**Kick-off: six-axis industrial robot arm for rental**

Our customer rents robots to body-shop subcontractors during model launches. Crews change, programs are new, and arms get driven into their end stops. They want a floor-mounted spot-welding arm that survives this and travels from site to site on its own stand. We will build 400 a year.

**Performance**
- Carries 125 kg at the tool flange; reaches 2,410 mm to the wrist centre.
- Axis speeds from base to flange: 100, 100, 100, 150, 156 and 250 degrees/s.
- No dead sector round the base. It must also reach over its head and work behind itself without turning the base.
- Repeats within 0.3 mm.
- If power fails, it holds its load in any position.
- On the three main axes, a full-speed run into the end stop with full load may cost only small, cheap pieces.

**Surroundings**
- Three shifts among weld spatter and grinding dust.
- Tool flange to ISO 9409-1-125-6-M10.
- Existing floor plates: eight M24 bolts on an 836 mm circle, in four pairs, 30 degrees between the bolts of a pair.
- Existing cabinet: 400 V three-phase, 7 kW mean draw, five cables with size 24 B hoods to EN 175301-801. Crews must not be able to swap them.

**Transport**
- Stowed on its stand: within 2.2 x 2.2 m of floor and 2.6 m high, lifted by crane.
- Aim for 1,150 kg, stand included, cabinet excluded.

**Cost and workshop**
- Works cost: 32,000 euros without cabinet.
- We are machine builders who buy in castings. Only our gantry router takes the largest pieces, and it can't hold bores on opposite faces coaxial to a few hundredths. There is no money for permanent moulds or press tools.

# The design

**What the stretched arm asks for**

I split the reach into 410 mm from the base axis to the shoulder, a 1,000 mm link and a 1,000 mm forearm set 45 mm off the elbow. Stretched, that gives 410 + 1,000 + 1,001 = 2,411 mm. The flange lies 210 mm beyond the wrist centre.

The load alone puts 125 x 9.81 x 2.21 = 2,710 N m on the shoulder. I estimate the link at 155 kg, the forearm with its motors at 180 kg and the wrist at 80 kg. With their centres at 0.5, 1.1 and 2.0 m they add about 4,300 N m, so axis 2 must hold some 7,000 N m. The elbow sees about 2,450 N m.

**One link, on one side**

A parallelogram would keep the elbow motor low, but its rod and link come into line within half a turn. Reaching over the head needs more, and this elbow turns 268 degrees. So the arm is serial, and motor 3 rides on the forearm.

The link stands on the robot's right, so the forearm swings past it. A fork-shaped link would block that path. The price is an offset of about 290 mm: forearm, wrist and load twist the link with 385 x 9.81 x 0.29 = 1,100 N m. Its closed middle carries this at about 1 MPa; fatigue at its open ends, which see up to 50 MPa when axis 1 gives its peak torque, must be worked out.

**Carrying 7,000 N m with a 27 N m motor**

A motor at 3,000 rpm over 177:1 gives 102 degrees/s, just above the target. Its 27 N m becomes 4,780 N m before losses; I rate the axis at 4,000. A counterweight for the other 3,000 N m, 0.5 m behind the shoulder, would weigh about 600 kg. A larger motor would heat and draw current just to stand still.

I use a hydropneumatic balancer. A 70 mm bore and a 36 mm rod leave 2,830 mm2, which at 120 bar pulls 34 kN. On its 150 mm lever it takes about 4,900 N m off the shoulder at full reach, leaving about 2,100. Its line passes the shoulder axis near upright, so it also helps when the whole arm leans back. With only the link 30 degrees back and the forearm level ahead, it adds 34 kN x 112 mm = 3,800 N m, nearly the whole rating: a lower pressure must be worked out. It brings a pressure vessel, so it has a gauge, a bleed valve and a 200 bar bursting disc.

Axes 1 and 2 have the same type of cycloidal reducer, rated 7,000 N m. Tilt settles its size: I estimate 9,300 N m at rest and 13,000 in the moves, against 15,000 allowed. Axis 3 takes a smaller one, rated 3,100 N m. All three use the same motor, which saves purchase price and spares. Its 55 N m brake holds 55 x 177 = 9,700 N m, enough for the shoulder even with an empty balancer.

**Keeping weight out of the wrist**

Three 9 N m motors weigh about 41 kg. At the wrist they would load the elbow with 400 N m; behind the elbow they relieve it by about 125. So they stand at the forearm's rear and drive three concentric shafts, one directly and two by toothed belts. Bevel gears and belts in the fork's arms carry bend and flange drives onward.

Strain wave reducers of 120, 120 and 80:1 end the chains. At 3,400 rpm they give 170, 169 and 255 degrees/s. Axis 5 is rated 580 N m, which holds 125 kg at 470 mm from its axis, or 260 mm ahead of the flange before the head's own weight. A second cross-roller bearing, 120 x 180 x 25, carries the wrist: an estimated 2,450 N m in the hardest move against 3,000.

**Stops that are meant to be broken**

Rubber would throw the arm back, and a solid stop would pass the blow to castings and reducers. Steel tubes fold instead. On axes 2 and 3, cast lugs on the link meet 32 mm tubes with 3.7 mm walls, 2 degrees past the range. Each absorbs 75 kN x 39 mm = 2,900 J; I estimate 2,400 and 1,100 J from the two axes. Gravity adds 2,100 x 39 / 216 = 380 J on axis 2, and motors that still push add more, so these walls need a new sum.

Axis 1 is harder. With a 40 mm dog at 330 mm radius and a fixed stop 32 mm wide, 12.5 degrees would be lost. The stop therefore slides 67 mm each way on two 32 mm tie rods, and the axis turns 370 degrees. A 48 x 3.3 tube at each end takes 79 kN x 44 mm = 3,500 J against an estimated 3,400. That margin is thin, and changing the tube means opening the stop frame. Mild steel's yield strength scatters by more than that, so before release the tube needs a thicker wall, sized by crush tests; dog, tie rods, posts, link and the main bearings of reducer 2 must then be worked out for the higher force.

**Iron below, aluminium above**

Base and column are ductile iron: their mass loads no motor above axis 1, and iron is stiff and cheap. Link and forearm are A356-T6, since every kilogram there costs torque. At 400 a year sand moulds pay; permanent moulds are ruled out, and weldments of these shapes would need much labour. Cores leave the link a hollow box with 13 mm walls along its middle, up to 32 mm at its open lower end and 26 mm in the neck.

Each main motor carries its reducer's input gear, so their pilots must be coaxial within 0.03 mm. The router can't do that from two sides. Each pair is therefore milled with stock and ground in one clamping. Most flat pieces are laser cut; shafts and pins are turned.

**Cables that turn 370 degrees**

The five sockets sit on a box at the base's rear, each with coding pins in its own pattern. Inside the drum the cables lie in rolling loops on a tray round the pedestal. The 44 mm trunk to the forearm is one length and must not bend tighter than three diameters, 132 mm. Its loop has a radius of 144 mm, and a steel elbow of 135 mm radius leads it up through the column. It then runs inside the link, where a split bush carries its weight.

**Building and servicing it**

The stop frame goes on the base first, then reducer 1, column, link and balancer. The forearm and wrist are built on a bench and join at reducer 3. For service the wrist comes off as one unit with reducer 4; its twelve screws are drawn out at the top as axis 4 turns. An 8 mm gauge pin through two reamed holes zeroes each axis.

**Check against the brief**

- Load and reach: reach met, 2,411 mm; 125 kg not shown until balancer pressure, base ribs and the link's fatigue are settled.
- Speeds: met at 600 V, 102 degrees/s on the main axes and 170, 169 and 255 at the wrist. At 9,500 N m peak, axis 1 needs about 0.4 s to reach full speed.
- No dead sector, work behind: met, 370 degrees at the base and 268 at the elbow.
- Repeatability of 0.3 mm: to be tested.
- Holding without power: met by calculation, 9,700 against 7,000 N m at the shoulder, and at least 18 x 80 = 1,440 against 680 at the wrist.
- Stops: not shown until the tubes are resized and tested; on paper axis 1 has only 2 to 3 % in hand.
- Flange, floor bolts, cabinet hoods: met, six M10 on 125 mm, eight M24 on 836 mm, five coded 24 B sockets.
- 400 V supply: rectified it gives 566 V; can the customer's cabinet feed the motors' 600 V? 7 kW mean draw: to be tested on a real welding cycle.
- Dust and spatter: every output has a lip seal; to be tested. Three shifts: the lives of reducers, belts and cables are still to be calculated.
- Stowed size: met. The stand covers 1.94 x 1.81 m; with the link leaned back and the flange down the height is about 2.32 m. Three M20 threads take hoist rings, but below the centre of gravity: slings and tipping must be checked by calculation first.
- Mass of 1,150 kg: missed. I estimate 1,310 kg plus 30 kg of cables, chiefly through the two large reducers and the column. Tilt sets the reducers' size, so I see no cheap way to save 190 kg: can the customer's cranes and transport take 1,340 kg?
- Cost: still to be costed against 32,000 euros. Sand castings, one motor type for three main axes, another for the wrist, and one type of large reducer for two axes serve it.

Other weak spots: the base's rib edges see an estimated 105 MPa, reversing, in the hardest moves. A fatigue crack there could topple the arm, so the ribs must be made thicker before release, by an amount to be worked out from the fatigue strength of as-cast iron; this adds a few kilograms. The model doesn't have these changes yet: it still has the thinner ribs and axis 1's 3.3 mm stop tubes, and the parts that take the stop's force aren't yet reworked for the higher force. The inner wrist shaft's rear end is carried by motor 6 alone. Turning axis 4 also moves axes 5 and 6, and bending axis 5 moves axis 6, which the controller must correct.

design.py (build123d, millimetres) builds the pieces and their assembly, and ends with product, the parts list, where each made piece names the folder of its shop programs. Its other words: bodies: what moves as one, the first standing still; joins: how the copies of a body hold; joints: a tree, each at 0 in the pose drawn; stops: copies that meet at the end of a range; loops: pins that close a linkage; couples: gears, screws, belts and cables; followers: pushed along until they touch; cables: drawn only; order: each copy with the way it comes from, and how far; show: about six seconds of the product at work; stands: false if it is held, hung or bolted down; mounted: what a wall, door or bench holds; pushed: stays until it is moved on; yearly: how many are made in a year; spec: the ratings, loads, sizes and flows of such a product; drives: what moves each axis; tools: tool points with their payload; tolerances: datums, sizes and fits that matter, by piece. Part 1 of 6:

FILE: design.py
"""Six-axis spot-welding robot for 125 kg, reach 2410, on its transport stand."""

import math
from functools import cache

from build123d import *


def level(z, x=0, y=0, way=1):
    """A plane at height z that looks up, or down."""
    return Plane((x, y, z), x_dir=(1, 0, 0), z_dir=(0, 0, way))


def side(y, x=0, z=0, way=1):
    """A plane at y that looks to the robot's left, or right."""
    return Plane((x, y, z), x_dir=(1, 0, 0), z_dir=(0, way, 0))


def end(x, y=0, z=0, way=1):
    """A plane at x that looks ahead, or back."""
    return Plane((x, y, z), x_dir=(0, 1, 0), z_dir=(way, 0, 0))


def radial(radius, angle, centre=(0, 0)):
    return centre[0] + radius * math.cos(math.radians(angle)), centre[1] + radius * math.sin(math.radians(angle))


def circle_of(count, radius, first=0):
    return [radial(radius, first + 360 * k / count) for k in range(count)]


def corners(u, v):
    return [(u, v), (-u, v), (-u, -v), (u, -v)]


# Axes
STAND_HEIGHT = 145
SHOULDER_OUT, SHOULDER_UP = 410, 865
LINK_LENGTH, FOREARM_LENGTH, ROLL_DROP, FLANGE_OUT = 1000, 1000, 45, 210
A1, A2, A3, A5 = -90, -39, 49, 80
RANGES = {"A1": (-185, 185), "A2": (-40, 93), "A3": (-210, 58), "A4": (-350, 350), "A5": (-120, 120), "A6": (-350, 350)}
MAIN_RATIO, WRIST_RATIO, FLANGE_RATIO = 177, 120, 80

# Threads: pitch, clearance hole, head, counterbore
PITCH = {3: 0.5, 4: 0.7, 5: 0.8, 6: 1, 8: 1.25, 10: 1.5, 12: 1.75, 16: 2, 20: 2.5, 24: 3}
CLEAR = {3: 3.4, 4: 4.5, 5: 5.5, 6: 6.6, 8: 9, 10: 11, 12: 13.5, 16: 17.5, 20: 22, 24: 26}
HEAD_D = {3: 5.5, 4: 7, 5: 8.5, 6: 10, 8: 13, 10: 16, 12: 18, 16: 24, 20: 30}
SINK = {4: 8, 5: 10, 6: 11, 8: 15, 10: 18, 12: 20, 16: 26, 20: 33}
SOCKET = {4: 3, 5: 4, 6: 5, 8: 6, 10: 8, 12: 10, 16: 14, 20: 17}
BONDED = {6: (6.7, 10, 1), 10: (10.7, 18, 1.5), 12: (12.7, 18, 1.5), 16: (16.7, 24, 1.5), 22: (22.7, 30, 2)}  # sealing washers
FIT = 0.02  # off a shaft or spigot that slips in
PRESS = 0.02  # off a bore that holds a bearing ring
TIGHT = 0.01  # on a seat that holds a bearing ring, k5
KEY_WIDTH, KEYWAY, LOW_KEYWAY = 5, 2.3, 1.2
KEY_SIZES = {"Key": (16, 5, 3), "Key long": (22, 5, 3), "Key low": (18, 3, 1.9)}  # DIN 6885-1 and -3: length, height, depth in the shaft
CIRCLIPS = {15: (14.3, 1), 30: (28.6, 1.5), 45: (42.5, 1.75)}  # DIN 471: groove and thickness
DRAFT = 1.5
LEAN = math.tan(math.radians(DRAFT))
STOCK = 4  # on machined faces of the large castings
EDGE_BREAK, EDGE_ROUND = 0.4, 0.7  # the chamfer on cut edges that a hand meets, and the radius that takes off as much
SHEET_BREAK = 0.25  # the same on the folded box

ZERO_PIN, ZERO_DEPTH = 8, 10
OIL_PLUG, PLUG_LENGTH, PLUG_THREAD = 10, 8, 10  # DIN 906, M10 x 1

# End stops. Arm, load and rotor at full reach and speed bring 3400, 2400 and 1100 J to axes 1, 2 and 3; a steel tube folds under them, and is then renewed
DOG_D, DOG_LENGTH, DOG_SUNK, DOG_PRESS = 40, 100, 52, 0.04
CRUSH_BUFFER, BUFFER_FOOT, BUFFER_GRIP = (32, 3.7, 80), 20, 28  # diameter, wall and length; it takes 2900 J, at 75 kN over 39 mm
BUFFER_R, OVERRUN = 216, 2  # cast lugs on the link meet the buffers 2 degrees past the range
BUFFER_HALF = math.degrees(math.atan(CRUSH_BUFFER[2] / 2 / (BUFFER_R - CRUSH_BUFFER[0] / 2)))


def buffer_angles(first, last, lug_half):
    """The middles of the two buffers that a lug meets whose middle runs from first to last."""
    return [limit + way * (OVERRUN + lug_half + BUFFER_HALF) for limit, way in ((first, -1), (last, 1))]


def buffer_seats(angles, ledge, centre=(0, 0)):
    """The ledges under the screws of two buffers; x runs along each one, from its foot to its mouth."""
    spots = [radial(way * (CRUSH_BUFFER[2] - BUFFER_FOOT) / 2, angle + 90, radial(BUFFER_R, angle, centre)) for angle, way in zip(angles, (-1, 1))]
    return [Plane((x, ledge, z), x_dir=(u, 0, v), z_dir=(0, -1, 0)) for (x, z), (u, v) in zip(spots, (radial(1, angles[0] + 90), radial(1, angles[1] - 90)))]


def square_to(angle, offset, *radii):
    """The angles at which a face that is square to a buffer, so far from its middle, cuts the radii."""
    return [angle + math.degrees(math.asin(offset / radius)) for radius in radii]


# Cycloidal reducers, catalogue sizes: output face at z = 0, the spur stage at the rear
# The main bearings of the large one take 15000 N m of tilt. At axis 1 the stretched arm puts 9300 on them at rest and 13000 in its moves; at axis 2 balancer and arm put 5100 and 13000
LARGE = dict(flange=395, body=345, carrier=289, length=140, disc=24, case_r=185, holes=24, first=0, grip=108, bolt_r=120, bolt_step=15, crank_r=82, pinion=30, motor_at=185)
MEDIUM = dict(flange=325, body=280, carrier=224, length=105, disc=12, case_r=151, holes=16, first=11.25, grip=0, bolt_r=90, bolt_step=20, crank_r=62.5, pinion=25, motor_at=251)
CASE_FLANGE, CASE_SPIGOT, CASE_GROOVE, CASE_START, MAIN_PILOT, PILOT = 35, 12, 6, 8, 6, 3
RING_PINS = 44
CARRIER_POSTS, THROW = (60, 180, 300), 2
CARRIER_DOWEL, DOWEL_SUNK, DOWEL_ANGLE = 12, 14, 20
HUB_WALL = LARGE["motor_at"] - LARGE["length"]  # from the flange of reducers 1 and 2 to their motors

# Strain wave reducers with full-length cups, sizes 50, 45 and 40, sealed and greased: output face at z = 0
SIZE_50 = dict(flange=214, body=175, nose=184, output=128, race=166, case_r=99, bolt_r=50, screws=9, screw=10, dowel=20, cup=62, bore=45, pilot=20, length=76, overall=90)
SIZE_45 = dict(flange=190, body=156, nose=154, output=120, race=132, case_r=87, bolt_r=50, screws=6, screw=10, dowel=90, cup=57, bore=15, pilot=14, length=66, overall=70)
SIZE_40 = dict(flange=164, body=136, nose=134.8, output=112, race=112, case_r=75, bolt_r=49, screws=9, screw=8, dowel=0, cup=52, bore=15, pilot=20, length=62, overall=87)
WAVE_FRONT, WAVE_SEAT, WAVE_SCREWS, OUTPUT_THREAD, WAVE_SOCKET = 14, 28, 12, 18, 44
WAVE_GROOVE = (151.2, 33, 37)  # for an O-ring on the spigot of reducer 5, which shuts the head's oil bath: diameter, from and to
OLDHAM_HUB, OLDHAM_DISC, OLDHAM_R, OLDHAM_TONGUE, OLDHAM_FLOAT = 16, 31, 23, (8, 3), 0.5  # the input of reducer 6: where hub and disc start
SEALING_CAP, SEALING_CAP_AT = (28, 4), 71.5  # diameter and width; it shuts the rear of reducer 5, where an anvil backs the input while its shaft is pressed in
WRIST_DOWEL, WRIST_DOWEL_SUNK, WASHER_SEAT = 8, 10, 21

# Servomotors, IEC flanges FF215 and FF130: flange face at z = 0
MAIN_MOTOR = dict(square=192, spigot=180, bolt_r=107.5, hole=14, flange=14, body=215, length=290, shaft=28, shaft_out=32, seat=28, notch=13, rotor=110, stack=110, bore=166, journal=35, plug=40)
WRIST_MOTOR = dict(square=126, spigot=110, bolt_r=65, hole=11, flange=10, body=175, length=240, shaft=24, shaft_out=56, seat=37, notch=10, rotor=62, stack=84, bore=104, journal=30, plug=23)
RESOLVER_PLUG, PLUG_PITCH = 17, {40: 1.5, 23: 1, 17: 1}

# Base
FOOT_R, FOOT_FLAT, FOOT_T, BOLT_SEAT = 452, 418, 32, 27
EARTH_SEAT = level(20, -70, -262)
FLOOR_BOLTS = [radial(418, quarter + step) for quarter in (0, 90, 180, 270) for step in (-15, 15)]
BASE_TOP = 275
BASE_SECTION = [(0, -STOCK), (FOOT_R, -STOCK), (FOOT_R - 1, FOOT_T, 6), (330, FOOT_T, 20), (310, 22, 20), (198, 22, 24), (168, BASE_TOP + MAIN_PILOT + STOCK, 6), (0, BASE_TOP + MAIN_PILOT + STOCK)]  # pedestal
BASE_ROOM = [(0, -60), (346, -60), (348, -STOCK), (340, 6, 4), (182, 6, 30), (155, BASE_TOP - 47, 14), (100, BASE_TOP - 47, 10), (90, BASE_TOP - 16, 10), (0, BASE_TOP - 16)]
BASE_DRAINS = circle_of(8, 280)  # they take the clamping screws too
DRUM_R, DRUM_T, DRUM_FOOT, DRUM_TOP = 358, 2, 95, 426
SKIRT_SECTION = [(338, 20), (404, 20), (402, 44, 20), (376, DRUM_FOOT + STOCK, 4), (DRUM_R + 4, DRUM_FOOT + STOCK, 3), (DRUM_R + 3, 122, 3), (342, 122, 5)]
SKIRT_GAP = 52  # each side of the rear
BASE_RIBS, RIB_TOP = [-22.5 + 45 * k for k in range(6)], 85
RIB_SIZE, RIB_MIDDLE, RIB_FOOT, RIB_FILLET = (170, 18, 90), 265, 15, 8
RIB_SWEEP = [(186, 130), (194, 68, 40), (242, 68, 30), (270, RIB_TOP), (360, RIB_TOP), (360, 130)]  # under the tray each rib's edge dips and sweeps up into the pedestal
TRAY, TRAY_HALF, TRAY_T, TRAY_SCREWS = (200, 336), 160, 2, [radial(320, angle) for angle in BASE_RIBS]  # the cables' loops roll on it
DRUM_MIDDLE, DRUM_HALF, DRUM_SCREWS, DRUM_SCREW_Z, DRUM_HOLE = 11, 78.8, (-42, -14, 14, 42), 108, 8
DRUM_TURNS = (DRUM_MIDDLE, 180 - DRUM_MIDDLE)
POST, POST_DEPTH, POST_X, POST_Y, POST_FOOT, POST_TOP, POST_THREAD = 50, 60, 155, -370, 55, 420, 36
BOLT_SEATS = {f"bolt seat {k + 1}": (level(BOLT_SEAT, x, y), 56, 80, 0) for k, (x, y) in enumerate(FLOOR_BOLTS)}
POST_SEATS = {f"post seat {k + 1}": (level(POST_FOOT, x, POST_Y), 94, 10, 0) for k, x in enumerate((POST_X, -POST_X))}
BASE_SEATS = {
    "foot": (level(0, way=-1), 2 * FOOT_R + 20, 10, 0),
    "top of the pedestal": (level(BASE_TOP + MAIN_PILOT), 356, 10, 0),
    "pilot of reducer 1": (level(BASE_TOP), LARGE["carrier"] + 0.04, MAIN_PILOT, 1),
    "seat of the earth screw": (EARTH_SEAT, 36, 10, 0),
}

# Rotating column, heights from the foot
PLATE_R, PLATE_LOW, PLATE_HIGH = 412, 430, 458
COLUMN_SEAT = BASE_TOP + LARGE["length"]
MOTOR_1_SEAT = COLUMN_SEAT + HUB_WALL
HUB_R, HUB_TOP = 208, MOTOR_1_SEAT + 8
COLUMN_HUB = [(86, COLUMN_SEAT + 13), (168, COLUMN_SEAT + 13, 4), (169, COLUMN_SEAT - STOCK), (HUB_R - 3, COLUMN_SEAT - STOCK), (HUB_R, PLATE_LOW + 8)]
CASE_1_SPOTS = [radial(LARGE["case_r"], angle) for angle in range(60, 301, 15) if angle not in (135, 225)]  # bowl and cheeks cover the others
# Two cheeks carry the neck's moment past motor 1 into the hub, and on to the balancer's pads
CHEEKS, CHEEK_OUTLINE = (116, 136), [(-250, 445), (330, 445), (330, 800), (190, 800), (40, 580, 200), (-250, 486, 10)]
MOTOR_1_POCKET = 100
SHOULDER_FACE, BOWL_RIM, BOWL_BACK, BOWL_MOUTH, BOWL_FLOOR = -160, -155, 150, 213, -2
REDUCER_2_SEAT, MOTOR_2_SEAT = (SHOULDER_FACE + LARGE[word] for word in ("length", "motor_at"))
BOWL = [(0, BOWL_RIM), (252, BOWL_RIM, 5), (257, 0), (254, 85, 160), (BOWL_MOUTH + 13, BOWL_BACK + 8, 6), (0, BOWL_BACK + 8)]
BOWL_NEAR = [(0, BOWL_RIM - 1), (239, BOWL_RIM - 1), (236, BOWL_FLOOR, 10), (208, BOWL_FLOOR, 8), (206, REDUCER_2_SEAT - STOCK, 3), (169, REDUCER_2_SEAT - STOCK), (168, REDUCER_2_SEAT + 13, 4),
             (87, REDUCER_2_SEAT + 13), (86, 0), (0, 0)]
BOWL_FAR = [(0, 0), (86, 0), (86, MOTOR_2_SEAT + STOCK), (203, MOTOR_2_SEAT + STOCK, 4), (212, BOWL_FLOOR + 18, 4), (241, BOWL_FLOOR + 18, 10), (238, 80, 140), (BOWL_MOUTH, BOWL_BACK - 6, 6),
            (BOWL_MOUTH, BOWL_BACK + 9), (0, BOWL_BACK + 9)]
BOWL_FRONT = [(0, 246), (60, 238), (128, 205), (138, 205), (141, 250, 8), (75, 274, 200), (0, 274)]
NECK_ROWS = [(446, 188, 408, 200, 80), (520, 196, 440, 172, 80), (594, 200, 505, 150, 80), (668, 204, 560, 138, 80), (742, 208, 590, 132, 80)]  # z, rear, front, half width, corner
NECK_WALL, NECK_WINDOW = 14, [(212, -90, 30), (284, -90, 30), (284, 90, 30), (212, 90, 30)]
PAD_X, PAD_Y, PAD_TOP = (-170, 30), 250, 474
PAD_SCREWS, BOX_SCREWS = (-18, 18), (-40, 40)
LUG_X, LUG_TOP, LUG_END = 225, 490, 334
HOIST_PAD = (-360, 476)  # with the two lugs it takes the M20 hoist rings that lift the robot
HOIST_THREAD, HOIST_LEAD = (20, 28), 1  # size and depth, and the depth of its countersink
HOIST_THREADS = [level(HOIST_PAD[1], HOIST_PAD[0]), *(side(way * LUG_END, LUG_X, LUG_TOP - 20, way) for way in (1, -1))]
BOWL_BOSSES = [(46, 250, 110, 44), (-52, 256, 60, 56)]  # angle, radius, length to the right, diameter
LUG_2, LUG_2_HALF, LUG_2_TIP, LEDGE_2 = 90, 12.5, -95, -102
LUG_2_ROOT = (182, 238, 20, -158)  # its radii, half its angle and its top
BUFFER_2_ANGLES = buffer_angles(LUG_2 - RANGES["A2"][1], LUG_2 - RANGES["A2"][0], LUG_2_HALF)
BUFFER_2_SEATS, ABUTMENT_2, ABUTMENT_2_TIP = buffer_seats(BUFFER_2_ANGLES, LEDGE_2, (SHOULDER_OUT, SHOULDER_UP)), 13, -134
GREASE_PLUGS = [(-120, 0), (120, 0)]  # beside motors 1 and 2
DOG_1_X, DOG_1_SEAT, DOG_BOSS = 330, 432, 84
HARNESS_HOLE, HARNESS_AT, BUSH_LENGTH = 76, (-280, -40), 20
HARNESS = [(14, (0, -18)), (14, (16, 10)), (12, (-16, 10))]  # diameter and place of the cables in that hole
# The trunk is one length from connector 3 to the forearm, and bends at no less than three diameters. A bent tube leads it up through the plate and grips it at both ends
TRUNK_D, TRUNK_R, TRUNK_HIGH, TRUNK_LOOP = 44, 266, 399, 112  # the radius and the upper height of its loop, and the angle at which that stands
ELBOW_TUBE, ELBOW_BEND, ELBOW_END, ELBOW_TURN = (54, 2), (135, 60), 25, -44  # diameter and wall; radius and angle; the straight ends; the angle at which the bend starts
ELBOW_AT = Plane((*radial(TRUNK_R, ELBOW_TURN), TRUNK_HIGH), x_dir=(*radial(1, ELBOW_TURN - 90), 0), z_dir=(0, 0, 1))
ELBOW_SEAT, ELBOW_FLANGE_T, ELBOW_FLANGE, ELBOW_SLOT = 438, 4, (136, 96), (73, 127, 29)  # the slot in the plate: its two centres and its radius
ELBOW_MIDDLE, ELBOW_SCREWS = 98, corners(54, 38)
ELBOW_FACE_AT = Plane(ELBOW_AT.from_local_coords((ELBOW_MIDDLE, 0, ELBOW_SEAT - TRUNK_HIGH)), x_dir=ELBOW_AT.x_dir, z_dir=(0, 0, -1))
ELBOW_WINDOW = [(-57.3, 0), (-50, 12.6), (-32, 22.7), (-8, 27), (10, 25.5), (25, 17.2), (32.7, 0)]  # half the flange's hole, which the tube crosses at a slant
POST_ZERO = (10, 15)
ZERO_1, ZERO_2_Y = (POST_Y + POST_ZERO[1], -POST_X - POST_ZERO[0]), -110  # over a post, and over the link's lug
PLATE_DRAINS = [(-330, -110), (-330, 130), (-70, -370), (-70, 370), (110, -350), (110, 350)]  # they take the clamping screws too
COLUMN_PADS = {f"pad {k + 1}": (level(PAD_TOP, x, y), 184, 10, 0) for k, (x, y) in enumerate((x, y) for x in PAD_X for y in (-PAD_Y, PAD_Y))}
COLUMN_SEATS = {
    "seat of reducer 1": (level(COLUMN_SEAT, way=-1), 2 * HUB_R + 6, 10, 0),
    "pilot of reducer 1": (level(COLUMN_SEAT + 17, way=-1), LARGE["body"], 17, 1),
    "seat of the stop dog": (level(DOG_1_SEAT, DOG_1_X, way=-1), 72, 10, 0),
    "bore of the stop dog": (level(DOG_1_SEAT + DOG_SUNK, DOG_1_X, way=-1), DOG_D - DOG_PRESS, DOG_SUNK, 1),
    **{f"plug seat {k + 1}": (level(MOTOR_1_SEAT, *spot), 26, 12, 0) for k, spot in enumerate(GREASE_PLUGS)},
    "pilot of motor 1": (level(COLUMN_SEAT + 17), MAIN_MOTOR["spigot"], HUB_WALL - 17, 1),
    "harness hole": (level(PLATE_LOW - 2, *HARNESS_AT), HARNESS_HOLE, 40, 0),
    "seat of reducer 2": (side(REDUCER_2_SEAT, SHOULDER_OUT, SHOULDER_UP, -1), LARGE["flange"] + 3, 10, 0),
    "pilot of reducer 2": (side(REDUCER_2_SEAT + 17, SHOULDER_OUT, SHOULDER_UP, -1), LARGE["body"], 17, 1),
    "seat of motor 2": (side(MOTOR_2_SEAT, SHOULDER_OUT, SHOULDER_UP), 392, 10, 0),
    "pilot of motor 2": (side(REDUCER_2_SEAT + 17, SHOULDER_OUT, SHOULDER_UP), MAIN_MOTOR["spigot"], HUB_WALL - 17, 1),
}

# Link arm: z along it from the shoulder, x ahead
LINK_PARTING, LINK_INNER, LINK_WALL = -202, -184, 13
LINK_ROWS = [(-130, 108, 130, 146, -395), (-25, 122, 160, 192, -395), (80, 122, 166, 192, -395), (185, 122, 160, 174, -395), (290, 121, 150, 158, -395), (395, 120, 144, 148, -395), (500, 119, 138, 140, -395),
             (605, 117, 133, 134, -395), (710, 114, 128, 128, -394), (780, 106, 124, 124, -376), (845, 96, 121, 121, -310), (920, 90, 118, 118, -250)]  # z, half the outer face, to the rear, to the front, y of the outer face
LINK_ROOM_END = [(765, 106, 124, 124, -378), (815, 96, 121, 121, -336), (860, 94, 120, 120, -290), (900, 91, 118, 118, -264)]
LINK_WALLS = [32, 30, 20] + [LINK_WALL] * 4 + [15, 20, 24, 26, 26, 26]  # thicker in the neck and at the mouth, whose edges see under 50 MPa when axis 1 gives its peak torque at full reach
MOUTH_RIM = (60, 745)  # radius and foot of the collar inside the hose's mouth
PLATE_SEAT, PLATE_T, NAME_PLATE, DATA_PLATE = -393, 2, (-15, 100, 170, 100), (-40, 510, 125, 110)  # on the outer face: x, z, width, height
LINK_ARCH = [(-450, -25), (-290, -25, 110), (-200, -135), (-150, -135), (-150, -200), (-450, -200)]  # y, z of the mouth
REAR_ARCH = [(-450, -25), (-330, -25, 100), (-241, -9, 38), (-224, -70), (-224, -200), (-450, -200)]  # the rear flank sweeps round the balancer's rod into the lever's boss
HUB_FACE = SHOULDER_FACE + MAIN_PILOT
LINK_HUB = [(0, -240), (86, -240, 12), (103, -208, 20), (104, HUB_FACE + STOCK, 3), (153, HUB_FACE + STOCK, 3), (154, -182, 8), (187, -182, 8), (188, SHOULDER_FACE, 3), (202, SHOULDER_FACE, 4), (204, LINK_PARTING), (200, -208, 10), (116, -228, 20), (108, -256, 18), (0, -256)]
LINK_HUB_SEAM = [(0, -246), (100, -246), (104, -218), (190, -206), (190, -150), (0, -150)]  # where the room runs into the hub
ARM_NEAR = -80
ELBOW_FACE = ARM_NEAR - MEDIUM["length"]
HEAD_FACE, HEAD_TOP, HEAD_FLOOR = ELBOW_FACE + MAIN_PILOT, -262, -216
LINK_HEAD = [(0, HEAD_FACE + STOCK), (137, HEAD_FACE + STOCK, 4), (139, LINK_PARTING), (136, HEAD_TOP - STOCK, 8), (0, HEAD_TOP - STOCK)]
HEAD_ROOM = [(0, HEAD_FLOOR - STOCK), (110, HEAD_FLOOR - STOCK, 4), (112, -300), (0, -300)]
CAP_R, CAP_SCREW_R = 132, 122
HOSE_MOUTH, HOSE_Y = 84, -325
LINK_BUSH_AT, LINK_BUSH_LENGTH = 750, 40  # it grips the trunk and the resolver cable in the hose's mouth
TRUNK_X, RESOLVER_CABLE_X, RESOLVER_CABLE_D = -10, 24, 13
LEVER, LEVER_FACE, LEVER_DEPTH = radial(150, 210), -239, 45  # the balancer's pin
LEVER_SEAT, LEVER_BUSH, LEVER_BUSH_LENGTH, LEVER_PRESS = LEVER_FACE + 8, 56, 58, 0.06  # the steel bush that it stands in
HUB_PLUGS, NECK_HOLES = [(-34, -48), (34, -48)], [(x, 850) for x in (-60, 60)]  # holes for clamping, those in the hub plugged afterwards
NECK_SEAT, NECK_PAD = (20, -287), (52, -266)  # diameter and y of the cast flat on which each neck hole starts, and of the pad behind it
LUG_3, LUG_3_HALF, LUG_3_TIP, LEDGE_3 = 260, 9, -126, -132
BUFFER_3_ANGLES = buffer_angles(LUG_3 + RANGES["A3"][0], LUG_3 + RANGES["A3"][1] - 360, LUG_3_HALF)
ZERO_3 = radial(BUFFER_R, sum(BUFFER_3_ANGLES) / 2)  # in an ear on the link's head, and in the forearm's abutment
ZERO_2 = level(234, 0, ZERO_2_Y)  # in the lug at the shoulder
LINK_HOIST = level(LINK_LENGTH + 139, 0, LINK_PARTING)  # M16, for a hoist ring
LINK_SEATS = {
    "hub face": (side(HUB_FACE), 324, 10, 0),
    "pilot of reducer 2": (side(SHOULDER_FACE), LARGE["carrier"] + 0.04, MAIN_PILOT, 1),
    "head face": (side(HEAD_FACE, z=LINK_LENGTH), 290, 10, 0),
    "pilot of reducer 3": (side(ELBOW_FACE, z=LINK_LENGTH), MEDIUM["carrier"] + 0.04, MAIN_PILOT, 1),
    "seat of the cap": (side(HEAD_TOP, z=LINK_LENGTH, way=-1), 2 * CAP_R + 8, 60, 0),
    "screw seat in the head": (side(HEAD_FLOOR, z=LINK_LENGTH, way=-1), 214, 10, 0),
    "face of the lever": (side(LEVER_SEAT, *LEVER, -1), 64, 10, 0),
    "bore of the lever bush": (side(LEVER_SEAT + LEVER_BUSH_LENGTH, *LEVER, -1), LEVER_BUSH - LEVER_PRESS, LEVER_BUSH_LENGTH, 1),
}
LINK_RIMS = ("hub face", "head face")  # their edges are broken

# Forearm: x ahead from the elbow
ARM_REAR, ARM_NOSE, ARM_FAR = -170, 400, ELBOW_FACE + MEDIUM["motor_at"]
ARM_ROWS = [(-175, 73, -128, 298, 24), (-78, 75, -160, 280, 36), (18, 80, -188, 226, 44), (114, 90, -197, 166, 56), (210, 106, -190, 120, 80), (306, 114, -172, 92, 104), (405, 101, -146, 56, 96)]  # x, half width, bottom, top, corner
ARM_ROOM_ROWS = [(-78, 38, -142, 262, 20), (10, 38, -168, 214, 20), (98, 38, -180, 158, 24), (186, 54, -177, 112, 36), (274, 80, -164, 84, 66), (362, 88, -141, 55, 82)]
BELT_ROOM, BULKHEAD, RETAINER_SCREWS = 50, -102, circle_of(4, 43, 45)
MOTOR_PITCH = 132
MOTOR_HEIGHTS = [-ROLL_DROP + k * MOTOR_PITCH for k in range(3)]  # A6, A4, A5
MOTOR_PLATE_T, SPIGOT_RECESS, PLATE_BEARING = 20, 4.5, 12  # the bend pulley runs in a bearing 61908 in the plate
MOTOR_PLATE_SPOTS = [(y, z) for y in (-62, 62) for z in (-85, 0, 153, 259)]
PLATE_DOWELS = [(y, -ROLL_DROP) for y in (-62, 62)]
ARM_BARREL = [(0, ARM_NEAR - STOCK), (166, ARM_NEAR - STOCK, 4), (169, 0), (166, ARM_FAR + STOCK, 20), (0, ARM_FAR + STOCK)]
BUFFER_3_SEATS, ABUTMENT_3 = buffer_seats(BUFFER_3_ANGLES, LEDGE_3), -176
WINDOW, WINDOW_COVER, WINDOW_SCREWS, WINDOW_T = side(ARM_FAR, -136, 78), (54, 132), corners(18, 59), 3  # the belts are laid on and checked through it
WINDOW_SIZE, WINDOW_SUNK = (38, 102), 6.5
GREASE_3, GREASE_DEPTH, GREASE_WAY = [(-90, -103), (-90, 103)], 90, 6
ARM_VENTS = [(140, -125), (-140, -112), (-20, 205)]  # they take the clamping screws
REAR_PAD, FRONT_PAD = (-120, 301), (300, 120)  # x and height of the hose brackets' pads, whose threads also take hoist rings
PAD_HOLES, PAD_HALF = [(-30, 0), (30, 0)], 34
NOSE_BORE, NOSE_SCREWS = 90, circle_of(8, 63, 22.5)
TERMINAL_SEAT, TERMINAL_SCREWS, TERMINAL_HOLES = side(80, -100, 205), [(0, -41), (0, 41)], [(x, y) for x in (-44, -22, 0, 22, 44) for y in (-14, 14)]
MOTOR_3_SEAT = {"seat of motor 3": (side(ARM_FAR), 262, 40, 0)}
ARM_SEATS = {
    "seat of reducer 3": (side(ARM_NEAR, way=-1), 336, 40, 0),
    "pilot of reducer 3": (side(ARM_NEAR + 16, way=-1), MEDIUM["body"], 16, 1),
    "seat of the input seal": (side(ARM_NEAR + 26, way=-1), 62, 10, 1),
    "way for the input gear": (side(-36, way=-1), 50, 20, 0),
    **{f"plug seat {k + 1}": (side(ARM_FAR, x, z), 26, 20, 0) for k, (x, z) in enumerate(GREASE_3)},
    "pilot of motor 3": (side(ARM_FAR - 7), MAIN_MOTOR["spigot"], 7, 1),
    "seat of the motor plate": (end(ARM_REAR, 0, MOTOR_HEIGHTS[1], -1), 480, 10, 0),
    "face of the bulkhead": (end(BULKHEAD, 0, -ROLL_DROP, -1), 98, 10, 0),
    "bearing seat of the roll tube": (end(BULKHEAD + 16, 0, -ROLL_DROP, -1), 75, 16, 1),
    "nose": (end(ARM_NOSE, 0, -ROLL_DROP), 230, 10, 0),
    "pilot of the roll housing": (end(ARM_NOSE - 8, 0, -ROLL_DROP), NOSE_BORE, 8, 1),
    "seat of the terminal box": (TERMINAL_SEAT, 110, 10, 0),
    "rear bracket pad": (level(REAR_PAD[1], REAR_PAD[0]), 130, 20, 0),
    "front bracket pad": (level(FRONT_PAD[1], FRONT_PAD[0]), 130, 20, 0),
}
ARM_RIMS = ("seat of the motor plate", "nose", "seat of the terminal box", "rear bracket pad", "front bracket pad")  # their edges are broken

# Stand
BEAM, BEAM_WALL, BEAM_CORNER = 120, 4, 8
LONG_BEAM, SHORT_BEAM = (125, -740, 1690), (-170, -860, 1210)  # x, y of the near end, length
OUTRIGGER, OUTRIGGERS_AHEAD, OUTRIGGER_BEHIND = 760, (330, -60, -455), -215
RING_BORE = 670

# Connector box; its back plate and two tie rods join the posts into the frame of the axis 1 stop
BOX_PANEL, BOX_MIDDLE, BOX_HEIGHT, BOX_DEPTH, BOX_SHEET = -479, 260, 304, 65, 2
BOX_WIDTH = 2 * POST_X - POST
BOX_SPACERS = [(x, BOX_MIDDLE + z) for x, z in corners(117, 137)]
BACK_T, BACK_HEIGHT, BACK_SCREWS, BOX_SEAL = 12, BOX_HEIGHT + 8, (124, 180, 236, 292), 8
TIE_ROD, TIE_SPIGOT, TIE_THREAD, TIE_HEIGHTS = 32, 24, 25, (392, 332)
POST_NOTCH, NOTCH_FLOOR = 21, 358  # room in each post's head for the folded crush tube
TIE_SEATS = [(POST_NOTCH, 8, 12, 30), (0, 14, 14, 45)]  # upper and lower rod: its shoulder, the depths of its spigot's hole and of its screw's head, its screw
CONNECTORS = [(-36, 186), (27, 186), (90, 186), (-80, 332), (58, 332)]  # x and height
BACK_GLANDS, TRUNK_GLAND = [(-36, 204), (27, 208), (-80, 280), (-36, 140)], (84, 152)  # they take the cables' pull off the contacts
CONNECTOR_SCREWS, CONNECTOR_WINDOW = corners(16, 65), (35, 112)  # size 24 B of EN 175301-801
# Each socket has coding pins at two corners of its insert, and its hood at the other two; in any other socket a pin meets a pin
CODE_SPOTS, CODE_PIN, CODE_ROOM, CONNECTOR_PARTING = corners(13.5, 52), (5.5, 20), (6.5, 12), 28
CODES = [(0, 1), (0, 2), (0, 3), (1, 2), (1, 3)]
HOSE_GLANDS, GLAND_HOLE = [(-95, 160)], 40.5
CLINCH_HOLE, CORNER_RELIEF, CORNER_GAP = 5.4, 5, 0.5
STOP_WIDTH, CRUSH_TUBE = 32, (48, 3.3, 68)  # diameter, wall and length of the tube that folds in a crash
STOP_TRAVEL = (BOX_WIDTH - STOP_WIDTH) / 2 + POST_NOTCH - CRUSH_TUBE[2]
COVER_T, RETAINER_T = 5, 3

# Balancer: z from its pivot toward the link, x upward
PIVOT, BALANCER_Y = (-70, 650), -PAD_Y
BARREL_D, BARREL_BORE, BARREL_REAR, BARREL_FLOOR, BARREL_MOUTH, BARREL_FLAT = 110, 70, -40, 24, 284, 50
MOUTH_BORE, MOUTH_RAMP = 74, (242, 250)  # the port opens into it, clear of the piston's seal
GLAND_SPIGOT, GLAND_FLANGE, GLAND_SCREWS, PORT_AT = 16, 16, circle_of(8, 45, 22.5), 260
ROD_D, ROD_LENGTH, ROD_STUD, PISTON_LENGTH, ROD_EYE, PIN_D = 36, 238, 32, 40, 70, 30
CHROME, GUIDE_GAP = 0.02, 0.3  # steel keeps this far from steel; guide rings do the running
ROD_GROUND = ROD_D - 2 * CHROME - 0.03
GLAND_GROOVE, ROD_GUIDE, ROD_GROOVE, WIPER_GROOVE = (69.2, -9, -5), (39, -13.5, -3.8), (44, -1, 6), (44, 9, 14)  # diameter, from and to
PISTON_GROOVE, PISTON_GUIDES, ROD_RELIEF = (60, -24, -16), [(67, -36.5, -30.2), (67, -9.8, -3.5)], (19.6, -6, 0)
EYE_D, EYE_WIDTH, SHANK_END, SHANK_THREAD, SHANK_PITCH = 73, 19, 110, 64, 2  # rod end of ISO 12240-4, series E, size 30, M24 x 2
SHANK_NUT = (36, 12)  # ISO 8675: across flats and height
ROD_THREAD, VENT_AT, PASSAGE, STUD_SEAL, SPANNER_HOLES = SHANK_END - ROD_EYE + 5, BARREL_FLOOR + 4, 13, 26, circle_of(2, 22, 90)
KEEPER, KEEPER_EDGE, KEEPER_PITCH = (80, 25, 6), 10, 50  # axle keeper after DIN 15058
KEEPER_SCREWS = [(way * KEEPER_PITCH / 2, -KEEPER_EDGE - KEEPER[1] / 2) for way in (1, -1)]
CHEEK_T, CHEEK_GAP, FOOT_PLATE = 20, 112, (268, 168, 20)
BLOCK_SIZE, BLOCK_REAR, BLOCK_SCREWS = (50, 60, 335), -55, [(z, y) for z in (20, 90, 240) for y in (-17, 17)]
ACCUMULATOR_AT, GAUGE_AT, BURST_AT, PORT_SEAL, SPOT_FACE = -25, 125, 165, (24, 1.9), 0.5
# Ports to ISO 9974 with a pitch of 1.5, each on a faced seat with a bonded washer: plane, thread, depth of the tap drill
PORTS = {
    "Accumulator": (end(BLOCK_SIZE[0] - SPOT_FACE, 0, ACCUMULATOR_AT), 22, 20),
    "Pressure gauge": (side(BLOCK_SIZE[1] / 2 - SPOT_FACE, BLOCK_SIZE[0] / 2, GAUGE_AT), 12, 28),
    "Bursting disc": (side(SPOT_FACE - BLOCK_SIZE[1] / 2, BLOCK_SIZE[0] / 2, BURST_AT, -1), 16, 26),
    "Fill coupling": (level(BLOCK_REAR, BLOCK_SIZE[0] / 2, way=-1), 16, 18),
    "Bleed screw": (level(BLOCK_REAR + BLOCK_SIZE[2], BLOCK_SIZE[0] / 2), 16, 18),
}
PORT_THREAD, PORT_STUD = 14, 12

# Wrist: x ahead from its centre; s along each shaft from where the bevel gears meet
ROLL_FACE, HUB_LENGTH = -420, 60
ROLL_OUTPUT = ROLL_FACE - HUB_LENGTH
# A second cross-roller bearing, good for 3000 N m of tilt, carries the wrist: 1200 N m at rest, 2450 in the hardest move
ROLL_BEARING, HUB_D, RING_T, RING_BORE_D = (120, 180, 25), 136, 6, 164
BEARING_AT = HUB_LENGTH - PILOT - ROLL_BEARING[2]  # from the reducer's output face
ZERO_4, GAUGE_PLATE, GAUGE_FLAT, GAUGE_SCREWS = 17, (48, 50, 8), 104, [(0, -13), (0, 13)]  # a steel plate on a flat of the housing holds the plug of that hole
ROLL_HOUSING_D, ROLL_HOUSING_WALL, ROLL_THREAD = SIZE_50["flange"], 20, 23  # the wrist hangs on twelve M8 of class 10.9, which enter 19 deep
ROLL_HOUSING_LENGTH = FOREARM_LENGTH + ROLL_OUTPUT - WAVE_SEAT - ARM_NOSE
APEX, MODULE = -264, 2.5
CASE_HALF, CASE_PARTING, CASE_FRONT, CASE_FLOOR, CASE_ROOM, CASE_BOSS = 94, -400, -200, -394, 64, 74
CASE_CAP_SCREWS, CASE_SCREW_SEAT, TUBE_WAY, BOSS_LIP = circle_of(4, 80, 45), -397, 44, 5
CAP_SIZE, CAP_T, CAP_SPIGOT, CAP_GROOVE, CAP_NOSE = 144, 10, (132, 10), (135.2, -7, -4.3), (60, 48)  # the cast cap, the O-ring's groove in the case, and the width and height of the cap's nose
CAP_PLAY = 0.1  # off the cap's spigot
CLIP_55, RACE_FACE, RACE_RELIEF = (58, 2), 134, 1.5  # DIN 472: groove and thickness; the ring that bears on the roll bearing's inner race
ARM_R, ARM_TAIL, ARM_T, ARM_FLOOR, ARM_POCKET_R = 78, -300, 36, 10, 61
CASE_PLUGS = [level(way * (ARM_R - 2), -350, way=way) for way in (1, -1)]  # oil filler and drain
ARM_SCREWS, ARM_DOWEL = [(x, way * z) for x, z in ((-222, 50), (-306, 50), (-338, 22)) for way in (1, -1)], (-340, 0)
IDLER, IDLER_AT, IDLER_THROW, IDLER_SEAT = 60, (APEX / 2, 30.4), 4, ARM_FLOOR - 1  # on the back of each wrist belt; its throw takes up 2 mm of belt each way
IDLER_SCREW = (IDLER_AT[0] - IDLER_THROW, IDLER_AT[1])
WRIST_BUFFER, WRIST_BUFFER_AT, BUFFER_STUD = (50, 30), 125, 20  # each stands square to the snout, which meets it so far from axis 5, 2 degrees past its range
ZERO_5, NOSE_PILOT = (54, 0), (2, 8)  # each arm sits on the nose of a cartridge, between these heights
COVER_HEIGHT, COVER_WALL, COVER_SCREW_R = 13, 5, 69
COVER_BOSS, COVER_SCALLOP = (70, 2), (16, 72, 7)  # over each pulley; each screw's scallop: its diameter, its distance from the middle line, its floor
COVER_SCREWS, COVER_SCALLOPS = ([(x, z) for x in (-250, -150, -50) for z in (-r, r)] + [radial(r, a + turn_to, (x, 0)) for x, turn_to in ((0, 0), (ARM_TAIL, 180)) for a in (-45, 45)] for r in (COVER_SCREW_R, COVER_SCALLOP[1]))
CARTRIDGE_SEAT, CARTRIDGE_FLANGE, CARTRIDGE_NOSE = 80, 5, 102
HEAD_BEARING = (50, 80, 10)  # 16010 of DIN 625; on the side cartridge's nose it carries the swing head in the right arm
CARTRIDGE_SHOULDER = CARTRIDGE_NOSE - HEAD_BEARING[2]
CARTRIDGE_GROOVE = (73, 75.7, 1.6)  # from, to and depth
SMALL = dict(spigot=58, start=54, flange=90, screws=[radial(37, angle) for angle in (60, 120, 240, 300)], teeth=20, face=10, front=19, back=37)  # a cartridge and its bevel gear
BIG = dict(spigot=82, start=67, flange=108, screws=circle_of(4, 47.5, 45), teeth=30, face=15, front=44, back=64)
PULLEY_FLANGE, PULLEY_FACE, BELT_WIDTH, BELT_PITCH, BELT_BACK = 2, 23, 20, 8, 2.6  # HTD 8M
ARM_TEETH, WRIST_TEETH, BELT_TOOTH, PULLER_HOLES = 32, 24, (2.6, 3.4), circle_of(2, 17, 45)  # a belt tooth's radius and height
GROOVES = {WRIST_TEETH: (3.54, 2.68, 11, 0.87), ARM_TEETH: (3.6, 2.63, 7, 1.02)}  # ISO 13050 H8M: depth, radius of the floor, flare of the flanks, radius of the tips
PULLEY_WIDTH = PULLEY_FLANGE + PULLEY_FACE
PULLEY_END = CARTRIDGE_NOSE + PULLEY_WIDTH + 2
MOTOR_FACE = ARM_REAR - MOTOR_PLATE_T
MOTOR_PULLEY_AT, MOTOR_PULLEY_LENGTH, SET_SCREW_AT = MOTOR_FACE + WRIST_MOTOR["shaft_out"] - WRIST_MOTOR["seat"], 58, (31, 7)
MOTOR_HUB, MOTOR_KEYWAY, ROLL_PULLEY_HUB, PULLEY_ROOM, FRONT_HUB, REAR_HUB = 44, (8, 3.3), 9.5, 72, 12, 1.5
BEND_STUB, BEND_PULLEY_AT = 17.5, MOTOR_FACE + SPIGOT_RECESS
HEAD_R, HEAD_BARREL, BEND_FACE, FLANGE_FACE = 100, 90, 97, 190
HEAD_DRUM = [(0, -90), (60, -90), (HEAD_R, -14, 30), (HEAD_R, 80), (0, 80)]
HEAD_SNOUT = [(0, 30), (60, 30), (HEAD_BARREL, 92, 20), (HEAD_BARREL, 215), (0, 215)]
SNOUT_RIM, SNOUT_PAD, ZERO_6 = FLANGE_FACE + 11, (92, 46, 100), FLANGE_FACE + 4  # the pad's rear end, width and height
HEAD_PLUGS = [Plane((x, 20, z), z_dir=(x, 0, z)) for x, z in (radial(HEAD_R - 1, angle) for angle in (150, 210))]  # oil filler and drain
FLANGE_D, FLANGE_RECESS, FLANGE_RECESS_DEPTH, FLANGE_SCREWS, FLANGE_PIN = 160, 80, 8, circle_of(6, 62.5, 30), (-62.5, 0)  # ISO 9409-1-125-6-M10
FLANGE_T = FLANGE_OUT - FLANGE_FACE
HUB_CLIP = FLANGE_FACE - OLDHAM_HUB + 0.2  # the hub of reducer 6 lies between this circlip and the one at the cartridge's nose
TOOL_TURN, TOOL_PLATE_D, TOOL_PLATE_T = 55, 230, 14
TOOL_ARM, TOOL_BAR, TOOL_SCREWS = 150, (40, 30), [(-42, 0), (42, 0)]
TOOL_TUBE, TOOL_TUBE_WALL, TOOL_TUBE_CORNER, TOOL_TUBE_HOLE = 206, 3, 5, 192


def behind(x):
    """The s of a place in the forearm."""
    return FOREARM_LENGTH + APEX - x


ROLL_STATIONS = dict(front=APEX - ROLL_OUTPUT + 4, wave=APEX - ROLL_OUTPUT + SIZE_50["overall"] + 4, bearing=behind(BULKHEAD) - 16, clip=behind(BULKHEAD) + ROLL_PULLEY_HUB + PULLEY_WIDTH)
ROLL_BORE, NEEDLE_WIDTH = 38, 16
TUBE_SEAL, SEAL_TRACK = (35, 47, 7), (30, 35, 13)  # the seal runs on a hardened ring, ground without lead, on the bearing's seat
SET_COLLAR, COLLAR_SCREW = (15, 25, 12), 6  # DIN 705 A; it is set against a feeler gauge of 0.2, so the shaft's end play depends on no length
THRUST_T, END_PLAY, STEADY_AT, STEADY_LENGTH = 1.5, 0.1, 465, 20  # the inner shaft's thrust washers, and its steady against whirling
# The bend tube and the inner shaft plug into their pulley and motor with 3 mm of room each way. So for service the wrist comes off as one unit with reducer 4,
# whose twelve screws are drawn out at the top as axis 4 is turned
BEND_STATIONS = dict(front=SMALL["back"] + THRUST_T + END_PLAY, bearing=BIG["back"] + 13, track=BIG["back"] + 13 + SEAL_TRACK[2], pulley=ROLL_STATIONS["clip"] - 4, rear=behind(ARM_REAR))
COLLAR_AT = BEND_STATIONS["rear"] + END_PLAY + THRUST_T
SMALL_KEY, BIG_KEY = ((size["front"] + size["back"]) / 2 for size in (SMALL, BIG))
PULLEY_KEY = (CARTRIDGE_NOSE + PULLEY_END) / 2
KEYS = {
    "roll tube": (45, (APEX - ROLL_OUTPUT + 56, "Key low"), (ROLL_STATIONS["clip"] - 16, "Key low")),
    "bend tube": (30, (BIG_KEY + 0.5, "Key low"), (BEND_STATIONS["rear"] - 14, "Key low")),
    "inner shaft": (15, (SMALL_KEY, "Key"), (behind(MOTOR_FACE) + 12, "Key long")),
    "small cross shaft": (15, (SMALL_KEY, "Key"), (PULLEY_KEY, "Key long")),
    "large cross shaft": (15, (BIG_KEY, "Key"), (PULLEY_KEY, "Key long")),
    "bend input shaft": (15, (BEND_FACE - 26, "Key long"), (PULLEY_KEY, "Key long")),
    "flange input shaft": (15, (SMALL_KEY, "Key"), (FLANGE_FACE - 46, "Key long")),
}  # diameter, places and sizes

# Hose brackets on the forearm
SPACER, SPACER_D, RAIL_WIDTH, RAIL_HEIGHT = 66, 28, 40, 50
REAR_RAIL, FRONT_RAIL = (-95, 220), (-45, 85)  # ends, from the middle of the pad
REAR_RAIL_HOLES, FRONT_RAIL_HOLES = (-70, 200), (-12, 62)
HOSE_ROD, HOSE_ROD_LENGTH, CLAMP, CLAMP_REACH, CLAMP_SLIT = 30, 230, 40, 26, 2
CLAMP_OUTLINE = [(-21, -CLAMP / 2, 12), (40, -CLAMP / 2, 4), (40, CLAMP / 2, 4), (-21, CLAMP / 2, 12)]
ROD_TILTS, ROD_DROPS, RING_RISE, ROD_HOLE = (34, -26, -9), (115, 96, 96), 55, 14
BOOM_PITCH, BOOM_RISE, BOOM_STAY = 275, 11, 170
STAY_PITCH, STAY_SLOT, STAY_T = 170, 44, 5
HOSE_RING, HOSE_RING_BORE, HOSE_RING_T, HOSE_RING_REACH = 140, 104, 25, 125

# Resolver box on the column
RESOLVER_BOX, RESOLVER_WALL, RESOLVER_FLOOR = (250, 130, 55), 14, 12
LID_SCREWS, LID_T = [(x, y) for x in (-100, 0, 100) for y in (-58, 58)], 4
GASKET_T, GASKET_SET, GASKET_HOLE = 3, 2, 7  # spacers in the holes set its squeeze
BOARD, BOARD_HOLE, BOARD_RISE = (160, 90, 1.6), 4.3, 8
PLUG_X, PLUG_Y, CABINET_PLUG = (-58, -37, -16, 16, 37, 58), -37, (-70, 22)
BOARD_SCREWS = [(x, y) for x in (-74, 0, 74) for y in (-38, 38)]
RESOLVER_GLANDS = [end(way * RESOLVER_BOX[0] / 2, y, 32, way) for way in (-1, 1) for y in (-24, 24)]


# Features that many pieces share


def outline(points):
    """A face through the points; a third number rounds that corner, or chamfers it if it is negative."""
    points = [p for k, p in enumerate(points) if tuple(p[:2]) != tuple(points[k - 1][:2])]
    spots, turns = [Vector(*p[:2]) for p in points], []
    for k, (p, here) in enumerate(zip(points, spots)):
        size = p[2] if len(p) > 2 else 0
        back, on = (spots[k - 1] - here).normalized(), (spots[(k + 1) % len(spots)] - here).normalized()
        half = math.radians(back.get_angle(on)) / 2
        reach = size / math.tan(half) if size > 0 else -size
        middle = here + (back + on).normalized() * (size / math.sin(half) - size) if size > 0 else None
        turns.append((here + back * reach, middle, here + on * reach))
    edges = []
    for (start, middle, stop), following in zip(turns, turns[1:] + turns[:1]):
        if middle is not None:
            edges.append(Edge.make_three_point_arc(start, middle, stop))
        elif start != stop:
            edges.append(Edge.make_line(start, stop))
        edges.append(Edge.make_line(stop, following[0]))
    return Face(Wire(edges))

def turn(profile, plane=Plane.XY, mode=Mode.ADD):
    """Revolves a profile of (radius, height) about the plane's normal."""
    revolve(Plane(plane.origin, plane.x_dir, -plane.y_dir) * outline(profile), Axis(plane.origin, plane.z_dir), mode=mode)


def prism(points, plane, height, mode=Mode.ADD):
    extrude(plane * outline(points), height, dir=plane.z_dir, mode=mode)


def revolved(profile, plane):
    return Solid.revolve(Plane.XZ * outline(profile), 360, Axis.Z).moved(plane.location)


def each_plane(planes):
    return [planes] if isinstance(planes, Plane) else planes


def boss(planes, diameter, height, edge=3):
    """Round bosses with draft."""
    add([revolved([(0, 0), (diameter / 2 + height * LEAN, 0), (diameter / 2, height, edge), (0, height)], plane) for plane in each_plane(planes)])


def rib(planes, width, height, length, corner=0):
    """Ribs of a rectangular section that run along the pull, with draft on all sides."""
    sections = [outline(rectangle(-u / 2, -v / 2, u / 2, v / 2, corner)).outer_wire() for u, v in ((width, height), (width - 2 * length * LEAN, height - 2 * length * LEAN))]
    solid = Solid.make_loft([sections[0], sections[1].moved(Pos(0, 0, length))], ruled=True)
    add([solid.moved(plane.location) for plane in each_plane(planes)])


def rectangle(u0, v0, u1, v1, corner=0):
    return [(u0, v0, corner), (u1, v0, corner), (u1, v1, corner), (u0, v1, corner)]


def drafted(low, high, half, corner):
    """A rounded section, low to high and half wide to each side, that leans in from its middle line."""
    lean = half * LEAN
    return outline([(0, low), (half, low + lean, corner), (half, high - lean, corner), (0, high), (-half, high - lean, corner), (-half, low + lean, corner)])


def lean_ends(plane, low, high, reach, depth):
    """Gives draft to the ends at low and high on the plane's x; the parting line is its x axis."""
    lean = reach * math.tan(math.radians(1.1))
    prism([(low, 0), (low + lean, -reach), (high - lean, -reach), (high, 0), (high - lean, reach), (low + lean, reach)], plane, depth, Mode.INTERSECT)


def cut_round(planes, spots, profile):
    tool = revolved(profile, Plane.XY)
    add([tool.moved(plane.location * Pos(*spot)) for plane in each_plane(planes) for spot in spots], mode=Mode.SUBTRACT)


def drill(plane, spots, diameter, depth):
    """Plain holes from the plane down, right through or with a flat bottom."""
    cut_round(plane, spots, rectangle(0, -depth, diameter / 2, 0))


def counterbore(plane, spots, size, grip, rise):
    """Holes for screws whose heads bear on the plane."""
    cut_round(plane, spots, [(0, -grip), (CLEAR[size] / 2, -grip), (CLEAR[size] / 2, 0), (SINK[size] / 2, 0), (SINK[size] / 2, rise), (0, rise)])


def countersink(plane, spots, diameter, depth=EDGE_BREAK):
    """Breaks the mouths of holes that stay open."""
    cut_round(plane, spots, [(0, -depth - 1), (diameter / 2 - 1, -depth - 1), (diameter / 2 + depth + 1, 1), (0, 1)])


def tap(plane, spots, size, depth, pitch=None):
    """Blind threads, with the tap drill three pitches deeper and its point."""
    pitch = pitch or PITCH[size]
    core, bottom = round(size - pitch + 0.01, 1) / 2, -depth - 3 * pitch
    cut_round(plane, spots, [(0, bottom - core * math.tan(math.radians(20))), (core, bottom), (core, -depth), (size / 2, -depth), (size / 2, 0), (0, 0)])


def pin_hole(plane, spots, diameter, depth):
    """Blind holes that end in the drill's point."""
    cut_round(plane, spots, [(0, -depth - diameter / 2 * math.tan(math.radians(31))), (diameter / 2, -depth), (diameter / 2, 6), (0, 6)])


def port(plane, size, pitch, thread_depth, depth):
    """A fine thread at the mouth of a hole."""
    core = (size - pitch) / 2
    cut_round(plane, [(0, 0)], [(0, -depth - core * math.tan(math.radians(31))), (core, -depth), (core, -thread_depth), (size / 2, -thread_depth), (size / 2, 6), (0, 6)])


def lug(plane, inner, outer, first, last, height):
    """A piece of a ring between two angles, with draft on all sides. A face that isn't radial has two angles, the inner and the outer."""
    first, last = ([angle] * 2 if isinstance(angle, (int, float)) else angle for angle in (first, last))

    def section(z):
        lean = z * LEAN
        back = math.degrees(lean / inner)
        near, far = (Edge.make_three_point_arc(*(radial(radius, angle) for angle in (low + back, (low + high) / 2, high - back))) for radius, low, high in zip((inner + lean, outer - lean), first, last))
        face = Face(Wire([near, Edge.make_line(near @ 1, far @ 1), far, Edge.make_line(far @ 0, near @ 0)]))
        return face.fillet_2d(4, face.vertices()).outer_wire().moved(Pos(0, 0, z))

    add(Solid.make_loft([section(0), section(height)], ruled=True).moved(plane.location))


def foot_faces(rise):
    """From a buffer's middle to the root of its ledge and to that of its abutment, on a floor that lies so far below the ledge."""
    return CRUSH_BUFFER[2] / 2 - BUFFER_FOOT - rise * LEAN, CRUSH_BUFFER[2] / 2 + 0.5 - rise * LEAN


def centred(width, height, corner=0):
    return rectangle(-width / 2, -height / 2, width / 2, height / 2, corner)


def break_pocket(rim, width, height):
    """Chamfers the rim of the pocket for a plate of this size."""
    loft([rim.offset(step - EDGE_BREAK) * outline(centred(width + 2 + 2 * step, height + 2 + 2 * step, 9 + step)) for step in (-1, 2)], ruled=True, mode=Mode.SUBTRACT)


def machine(seats):
    """Faces and bores: the floor's plane, the diameter, the height of the cut and its lead-in."""
    cuts = [revolved([(0, 0), (d / 2, 0), (d / 2, rise - lead), (d / 2 + lead, rise), (0, rise)] if lead else rectangle(0, 0, d / 2, rise), plane) for plane, d, rise, lead in seats.values()]
    add(cuts, mode=Mode.SUBTRACT)


def seat_face(part, plane):
    """The largest face that lies in the plane."""
    return part.faces().filter_by(plane).filter_by(lambda face: abs(plane.to_local_coords(face.center()).Z) < 0.01).sort_by(SortBy.AREA)[-1]


def end_faces(part, axis=Axis.Z):
    return [part.faces().sort_by(axis)[k] for k in (0, -1)]


def end_rims(part, axis=Axis.Z):
    return ShapeList(edge for face in end_faces(part, axis) for edge in face.outer_wire().edges())


def on_side(spots, way=1):
    """Points (x, z) as they lie on side(y, way=way)."""
    return [(x, -way * z) for x, z in spots]


def carrier_spots(size):
    return [radial(size["bolt_r"], post + step * size["bolt_step"]) for post in CARRIER_POSTS for step in (-1, 0, 1)]


def case_spots(size):
    return circle_of(size["holes"], size["case_r"], size["first"])


def carrier_dowel(size):
    return [radial(size["bolt_r"], DOWEL_ANGLE)]


def motor_spots(motor):
    return circle_of(4, motor["bolt_r"], 45)


def foot_outline(plane, height, lean=0):
    """Trims to the four flats of the foot."""
    loft([plane.offset(z) * outline(circle_of(4, (FOOT_FLAT - z * lean) * math.sqrt(2))) for z in (0, height)], mode=Mode.INTERSECT)


def ring(bore, outside, low, high, edge=0):
    """The profile of a ring, with chamfers."""
    return [(bore / 2, low, -edge if bore else 0), (outside / 2, low, -edge), (outside / 2, high, -edge), (bore / 2, high, -edge if bore else 0)]


def turned(profile):
    with BuildPart() as piece:
        turn(profile)
    return piece.part


def hexagon(across_flats):
    return circle_of(6, across_flats / math.sqrt(3))


def oval(first, last, radius, plane=Plane.XY):
    with BuildSketch(plane) as sketch:
        with Locations(((first + last) / 2, 0)):
            SlotCenterToCenter(last - first, 2 * radius)
    return sketch.sketch


def keyway(bore, low, high, width=KEY_WIDTH, depth=KEYWAY):
    prism(rectangle(0, -width / 2, bore / 2 + depth, width / 2), level(low), high - low, Mode.SUBTRACT)


def key_shape(radius, height, length, width=KEY_WIDTH):
    """The round-ended outline of a key that lies along z."""
    return oval((width - length) / 2, (length - width) / 2, width / 2, Plane((radius, 0, height), x_dir=(0, 0, 1), z_dir=(1, 0, 0)))


def recess(skin, bottom, low, high):
    return [(skin, low), (bottom / 2, low), (bottom / 2, high), (skin, high)]


def groove(diameter, face, way):
    """The profile of a circlip's groove beside the face that it holds."""
    bottom, thickness = CIRCLIPS[diameter]
    return recess(diameter / 2 - FIT / 2, bottom, *sorted((face, face + way * (thickness + 0.1))))


def keyed_shaft(name, profile):
    diameter, *seats = KEYS[name]
    with BuildPart() as shaft:
        turn(profile)
        for place, kind in seats:
            length, height, sunk = KEY_SIZES[kind]
            extrude(key_shape(diameter / 2 - sunk, place, length), height, mode=Mode.SUBTRACT)
    return shaft.part


def pulley_radius(teeth):
    return teeth * BELT_PITCH / math.pi / 2 - 0.686


def groove_flank(teeth):
    """One side of a groove on +x: the centre of its floor, the two ends of its straight flank, the centre of its tip, and where that runs into the rim."""
    depth, floor, flare, tip = GROOVES[teeth]
    rim, along, across = pulley_radius(teeth), Vector(radial(1, flare)), Vector(radial(1, flare + 90))
    middle = Vector(rim - depth + floor, 0)
    beside = middle + across * (floor + tip)
    run = math.sqrt((rim - tip) ** 2 - beside.dot(across) ** 2) - beside.dot(along)
    corner = beside + along * run
    return middle, middle + across * floor, corner - across * tip, corner, corner * (rim / (rim - tip))


def toothed_outline(teeth):
    """The outline of an HTD pulley."""
    _, low, high, _, land = groove_flank(teeth)
    rim, step = pulley_radius(teeth), 360 / teeth
    flank = [Edge.make_line(low, high), Edge.make_tangent_arc(high, high - low, land)]
    pitch = [*(edge.mirror(Plane.XZ) for edge in flank), Edge.make_three_point_arc((low.X, -low.Y), (rim - GROOVES[teeth][0], 0), low), *flank,
             Edge.make_three_point_arc(land, radial(rim, step / 2), Vector(land.X, -land.Y).rotate(Axis.Z, step))]
    return Face(Wire([edge.rotate(Axis.Z, step * k) for k in range(teeth) for edge in pitch]))


# The four large castings


@cache
def base_outside():
    with BuildPart() as skirt:
        turn(SKIRT_SECTION)
        loft([level(z) * outline([(0, -20 + 2 * z * LEAN), radial(800, 270 - SKIRT_GAP - z / 200), radial(800, 270 + SKIRT_GAP + z / 200)]) for z in (0, 130)], mode=Mode.SUBTRACT)
    with BuildPart() as casting:
        turn(BASE_SECTION)
        foot_outline(level(-STOCK), 400, LEAN)
        rib([Plane((*radial(RIB_MIDDLE, angle), RIB_FOOT), x_dir=(*radial(1, angle), 0), z_dir=(0, 0, 1)) for angle in BASE_RIBS], *RIB_SIZE)
        fillet(casting.edges(Select.NEW), RIB_FILLET)
        turn(RIB_SWEEP, mode=Mode.SUBTRACT)
        add(skirt.part)
        boss([level(20, x, POST_Y) for x in (POST_X, -POST_X)], 84, POST_FOOT + STOCK - 20)
    return casting.part


@cache
def base_casting():
    with BuildPart() as casting:
        add(base_outside())
        turn(BASE_ROOM, mode=Mode.SUBTRACT)
    return casting.part


def drum_screws():
    return [Plane((*radial(DRUM_R, turn_to + step), DRUM_SCREW_Z), z_dir=(*radial(1, turn_to + step), 0)) for turn_to in DRUM_TURNS for step in DRUM_SCREWS]


@cache
def make_base():
    with BuildPart() as base:
        add(base_casting())
        machine(BOLT_SEATS)
        chamfer(base.edges(Select.NEW), EDGE_BREAK)
        machine(BASE_SEATS | POST_SEATS)
        chamfer(base.faces().filter_by(Plane.XY).filter_by_position(Axis.Z, POST_FOOT - 0.01, POST_FOOT + 0.01).edges(), EDGE_BREAK)
        turn(rectangle(DRUM_R, DRUM_FOOT, 390, 130), mode=Mode.SUBTRACT)
        drill(level(FOOT_T), BASE_DRAINS, CLEAR[8], FOOT_T)
        chamfer(base.edges(Select.NEW), EDGE_BREAK)
        drill(level(FOOT_T), FLOOR_BOLTS, CLEAR[24], FOOT_T)
        tap(level(BASE_TOP), carrier_spots(LARGE), 16, 36)
        pin_hole(level(BASE_TOP), carrier_dowel(LARGE), CARRIER_DOWEL, DOWEL_SUNK + 2)
        tap(level(RIB_TOP), TRAY_SCREWS, 6, 10)
        counterbore(level(22, way=-1), [(x, -POST_Y) for x in (POST_X, -POST_X)], 20, POST_FOOT, 22)
        tap(drum_screws(), [(0, 0)], 6, 10)
        tap(EARTH_SEAT, [(0, 0)], 8, 12)
    return base.part


def bowl_axis(y=0, way=1):
    return side(y, SHOULDER_OUT, SHOULDER_UP, way)


def neck_sections(wall=0):
    return [Plane((0, 0, z), x_dir=(0, -1, 0), z_dir=(0, 0, 1)) * drafted(rear + wall, front - wall, half - wall, corner - wall) for z, rear, front, half, corner in NECK_ROWS]
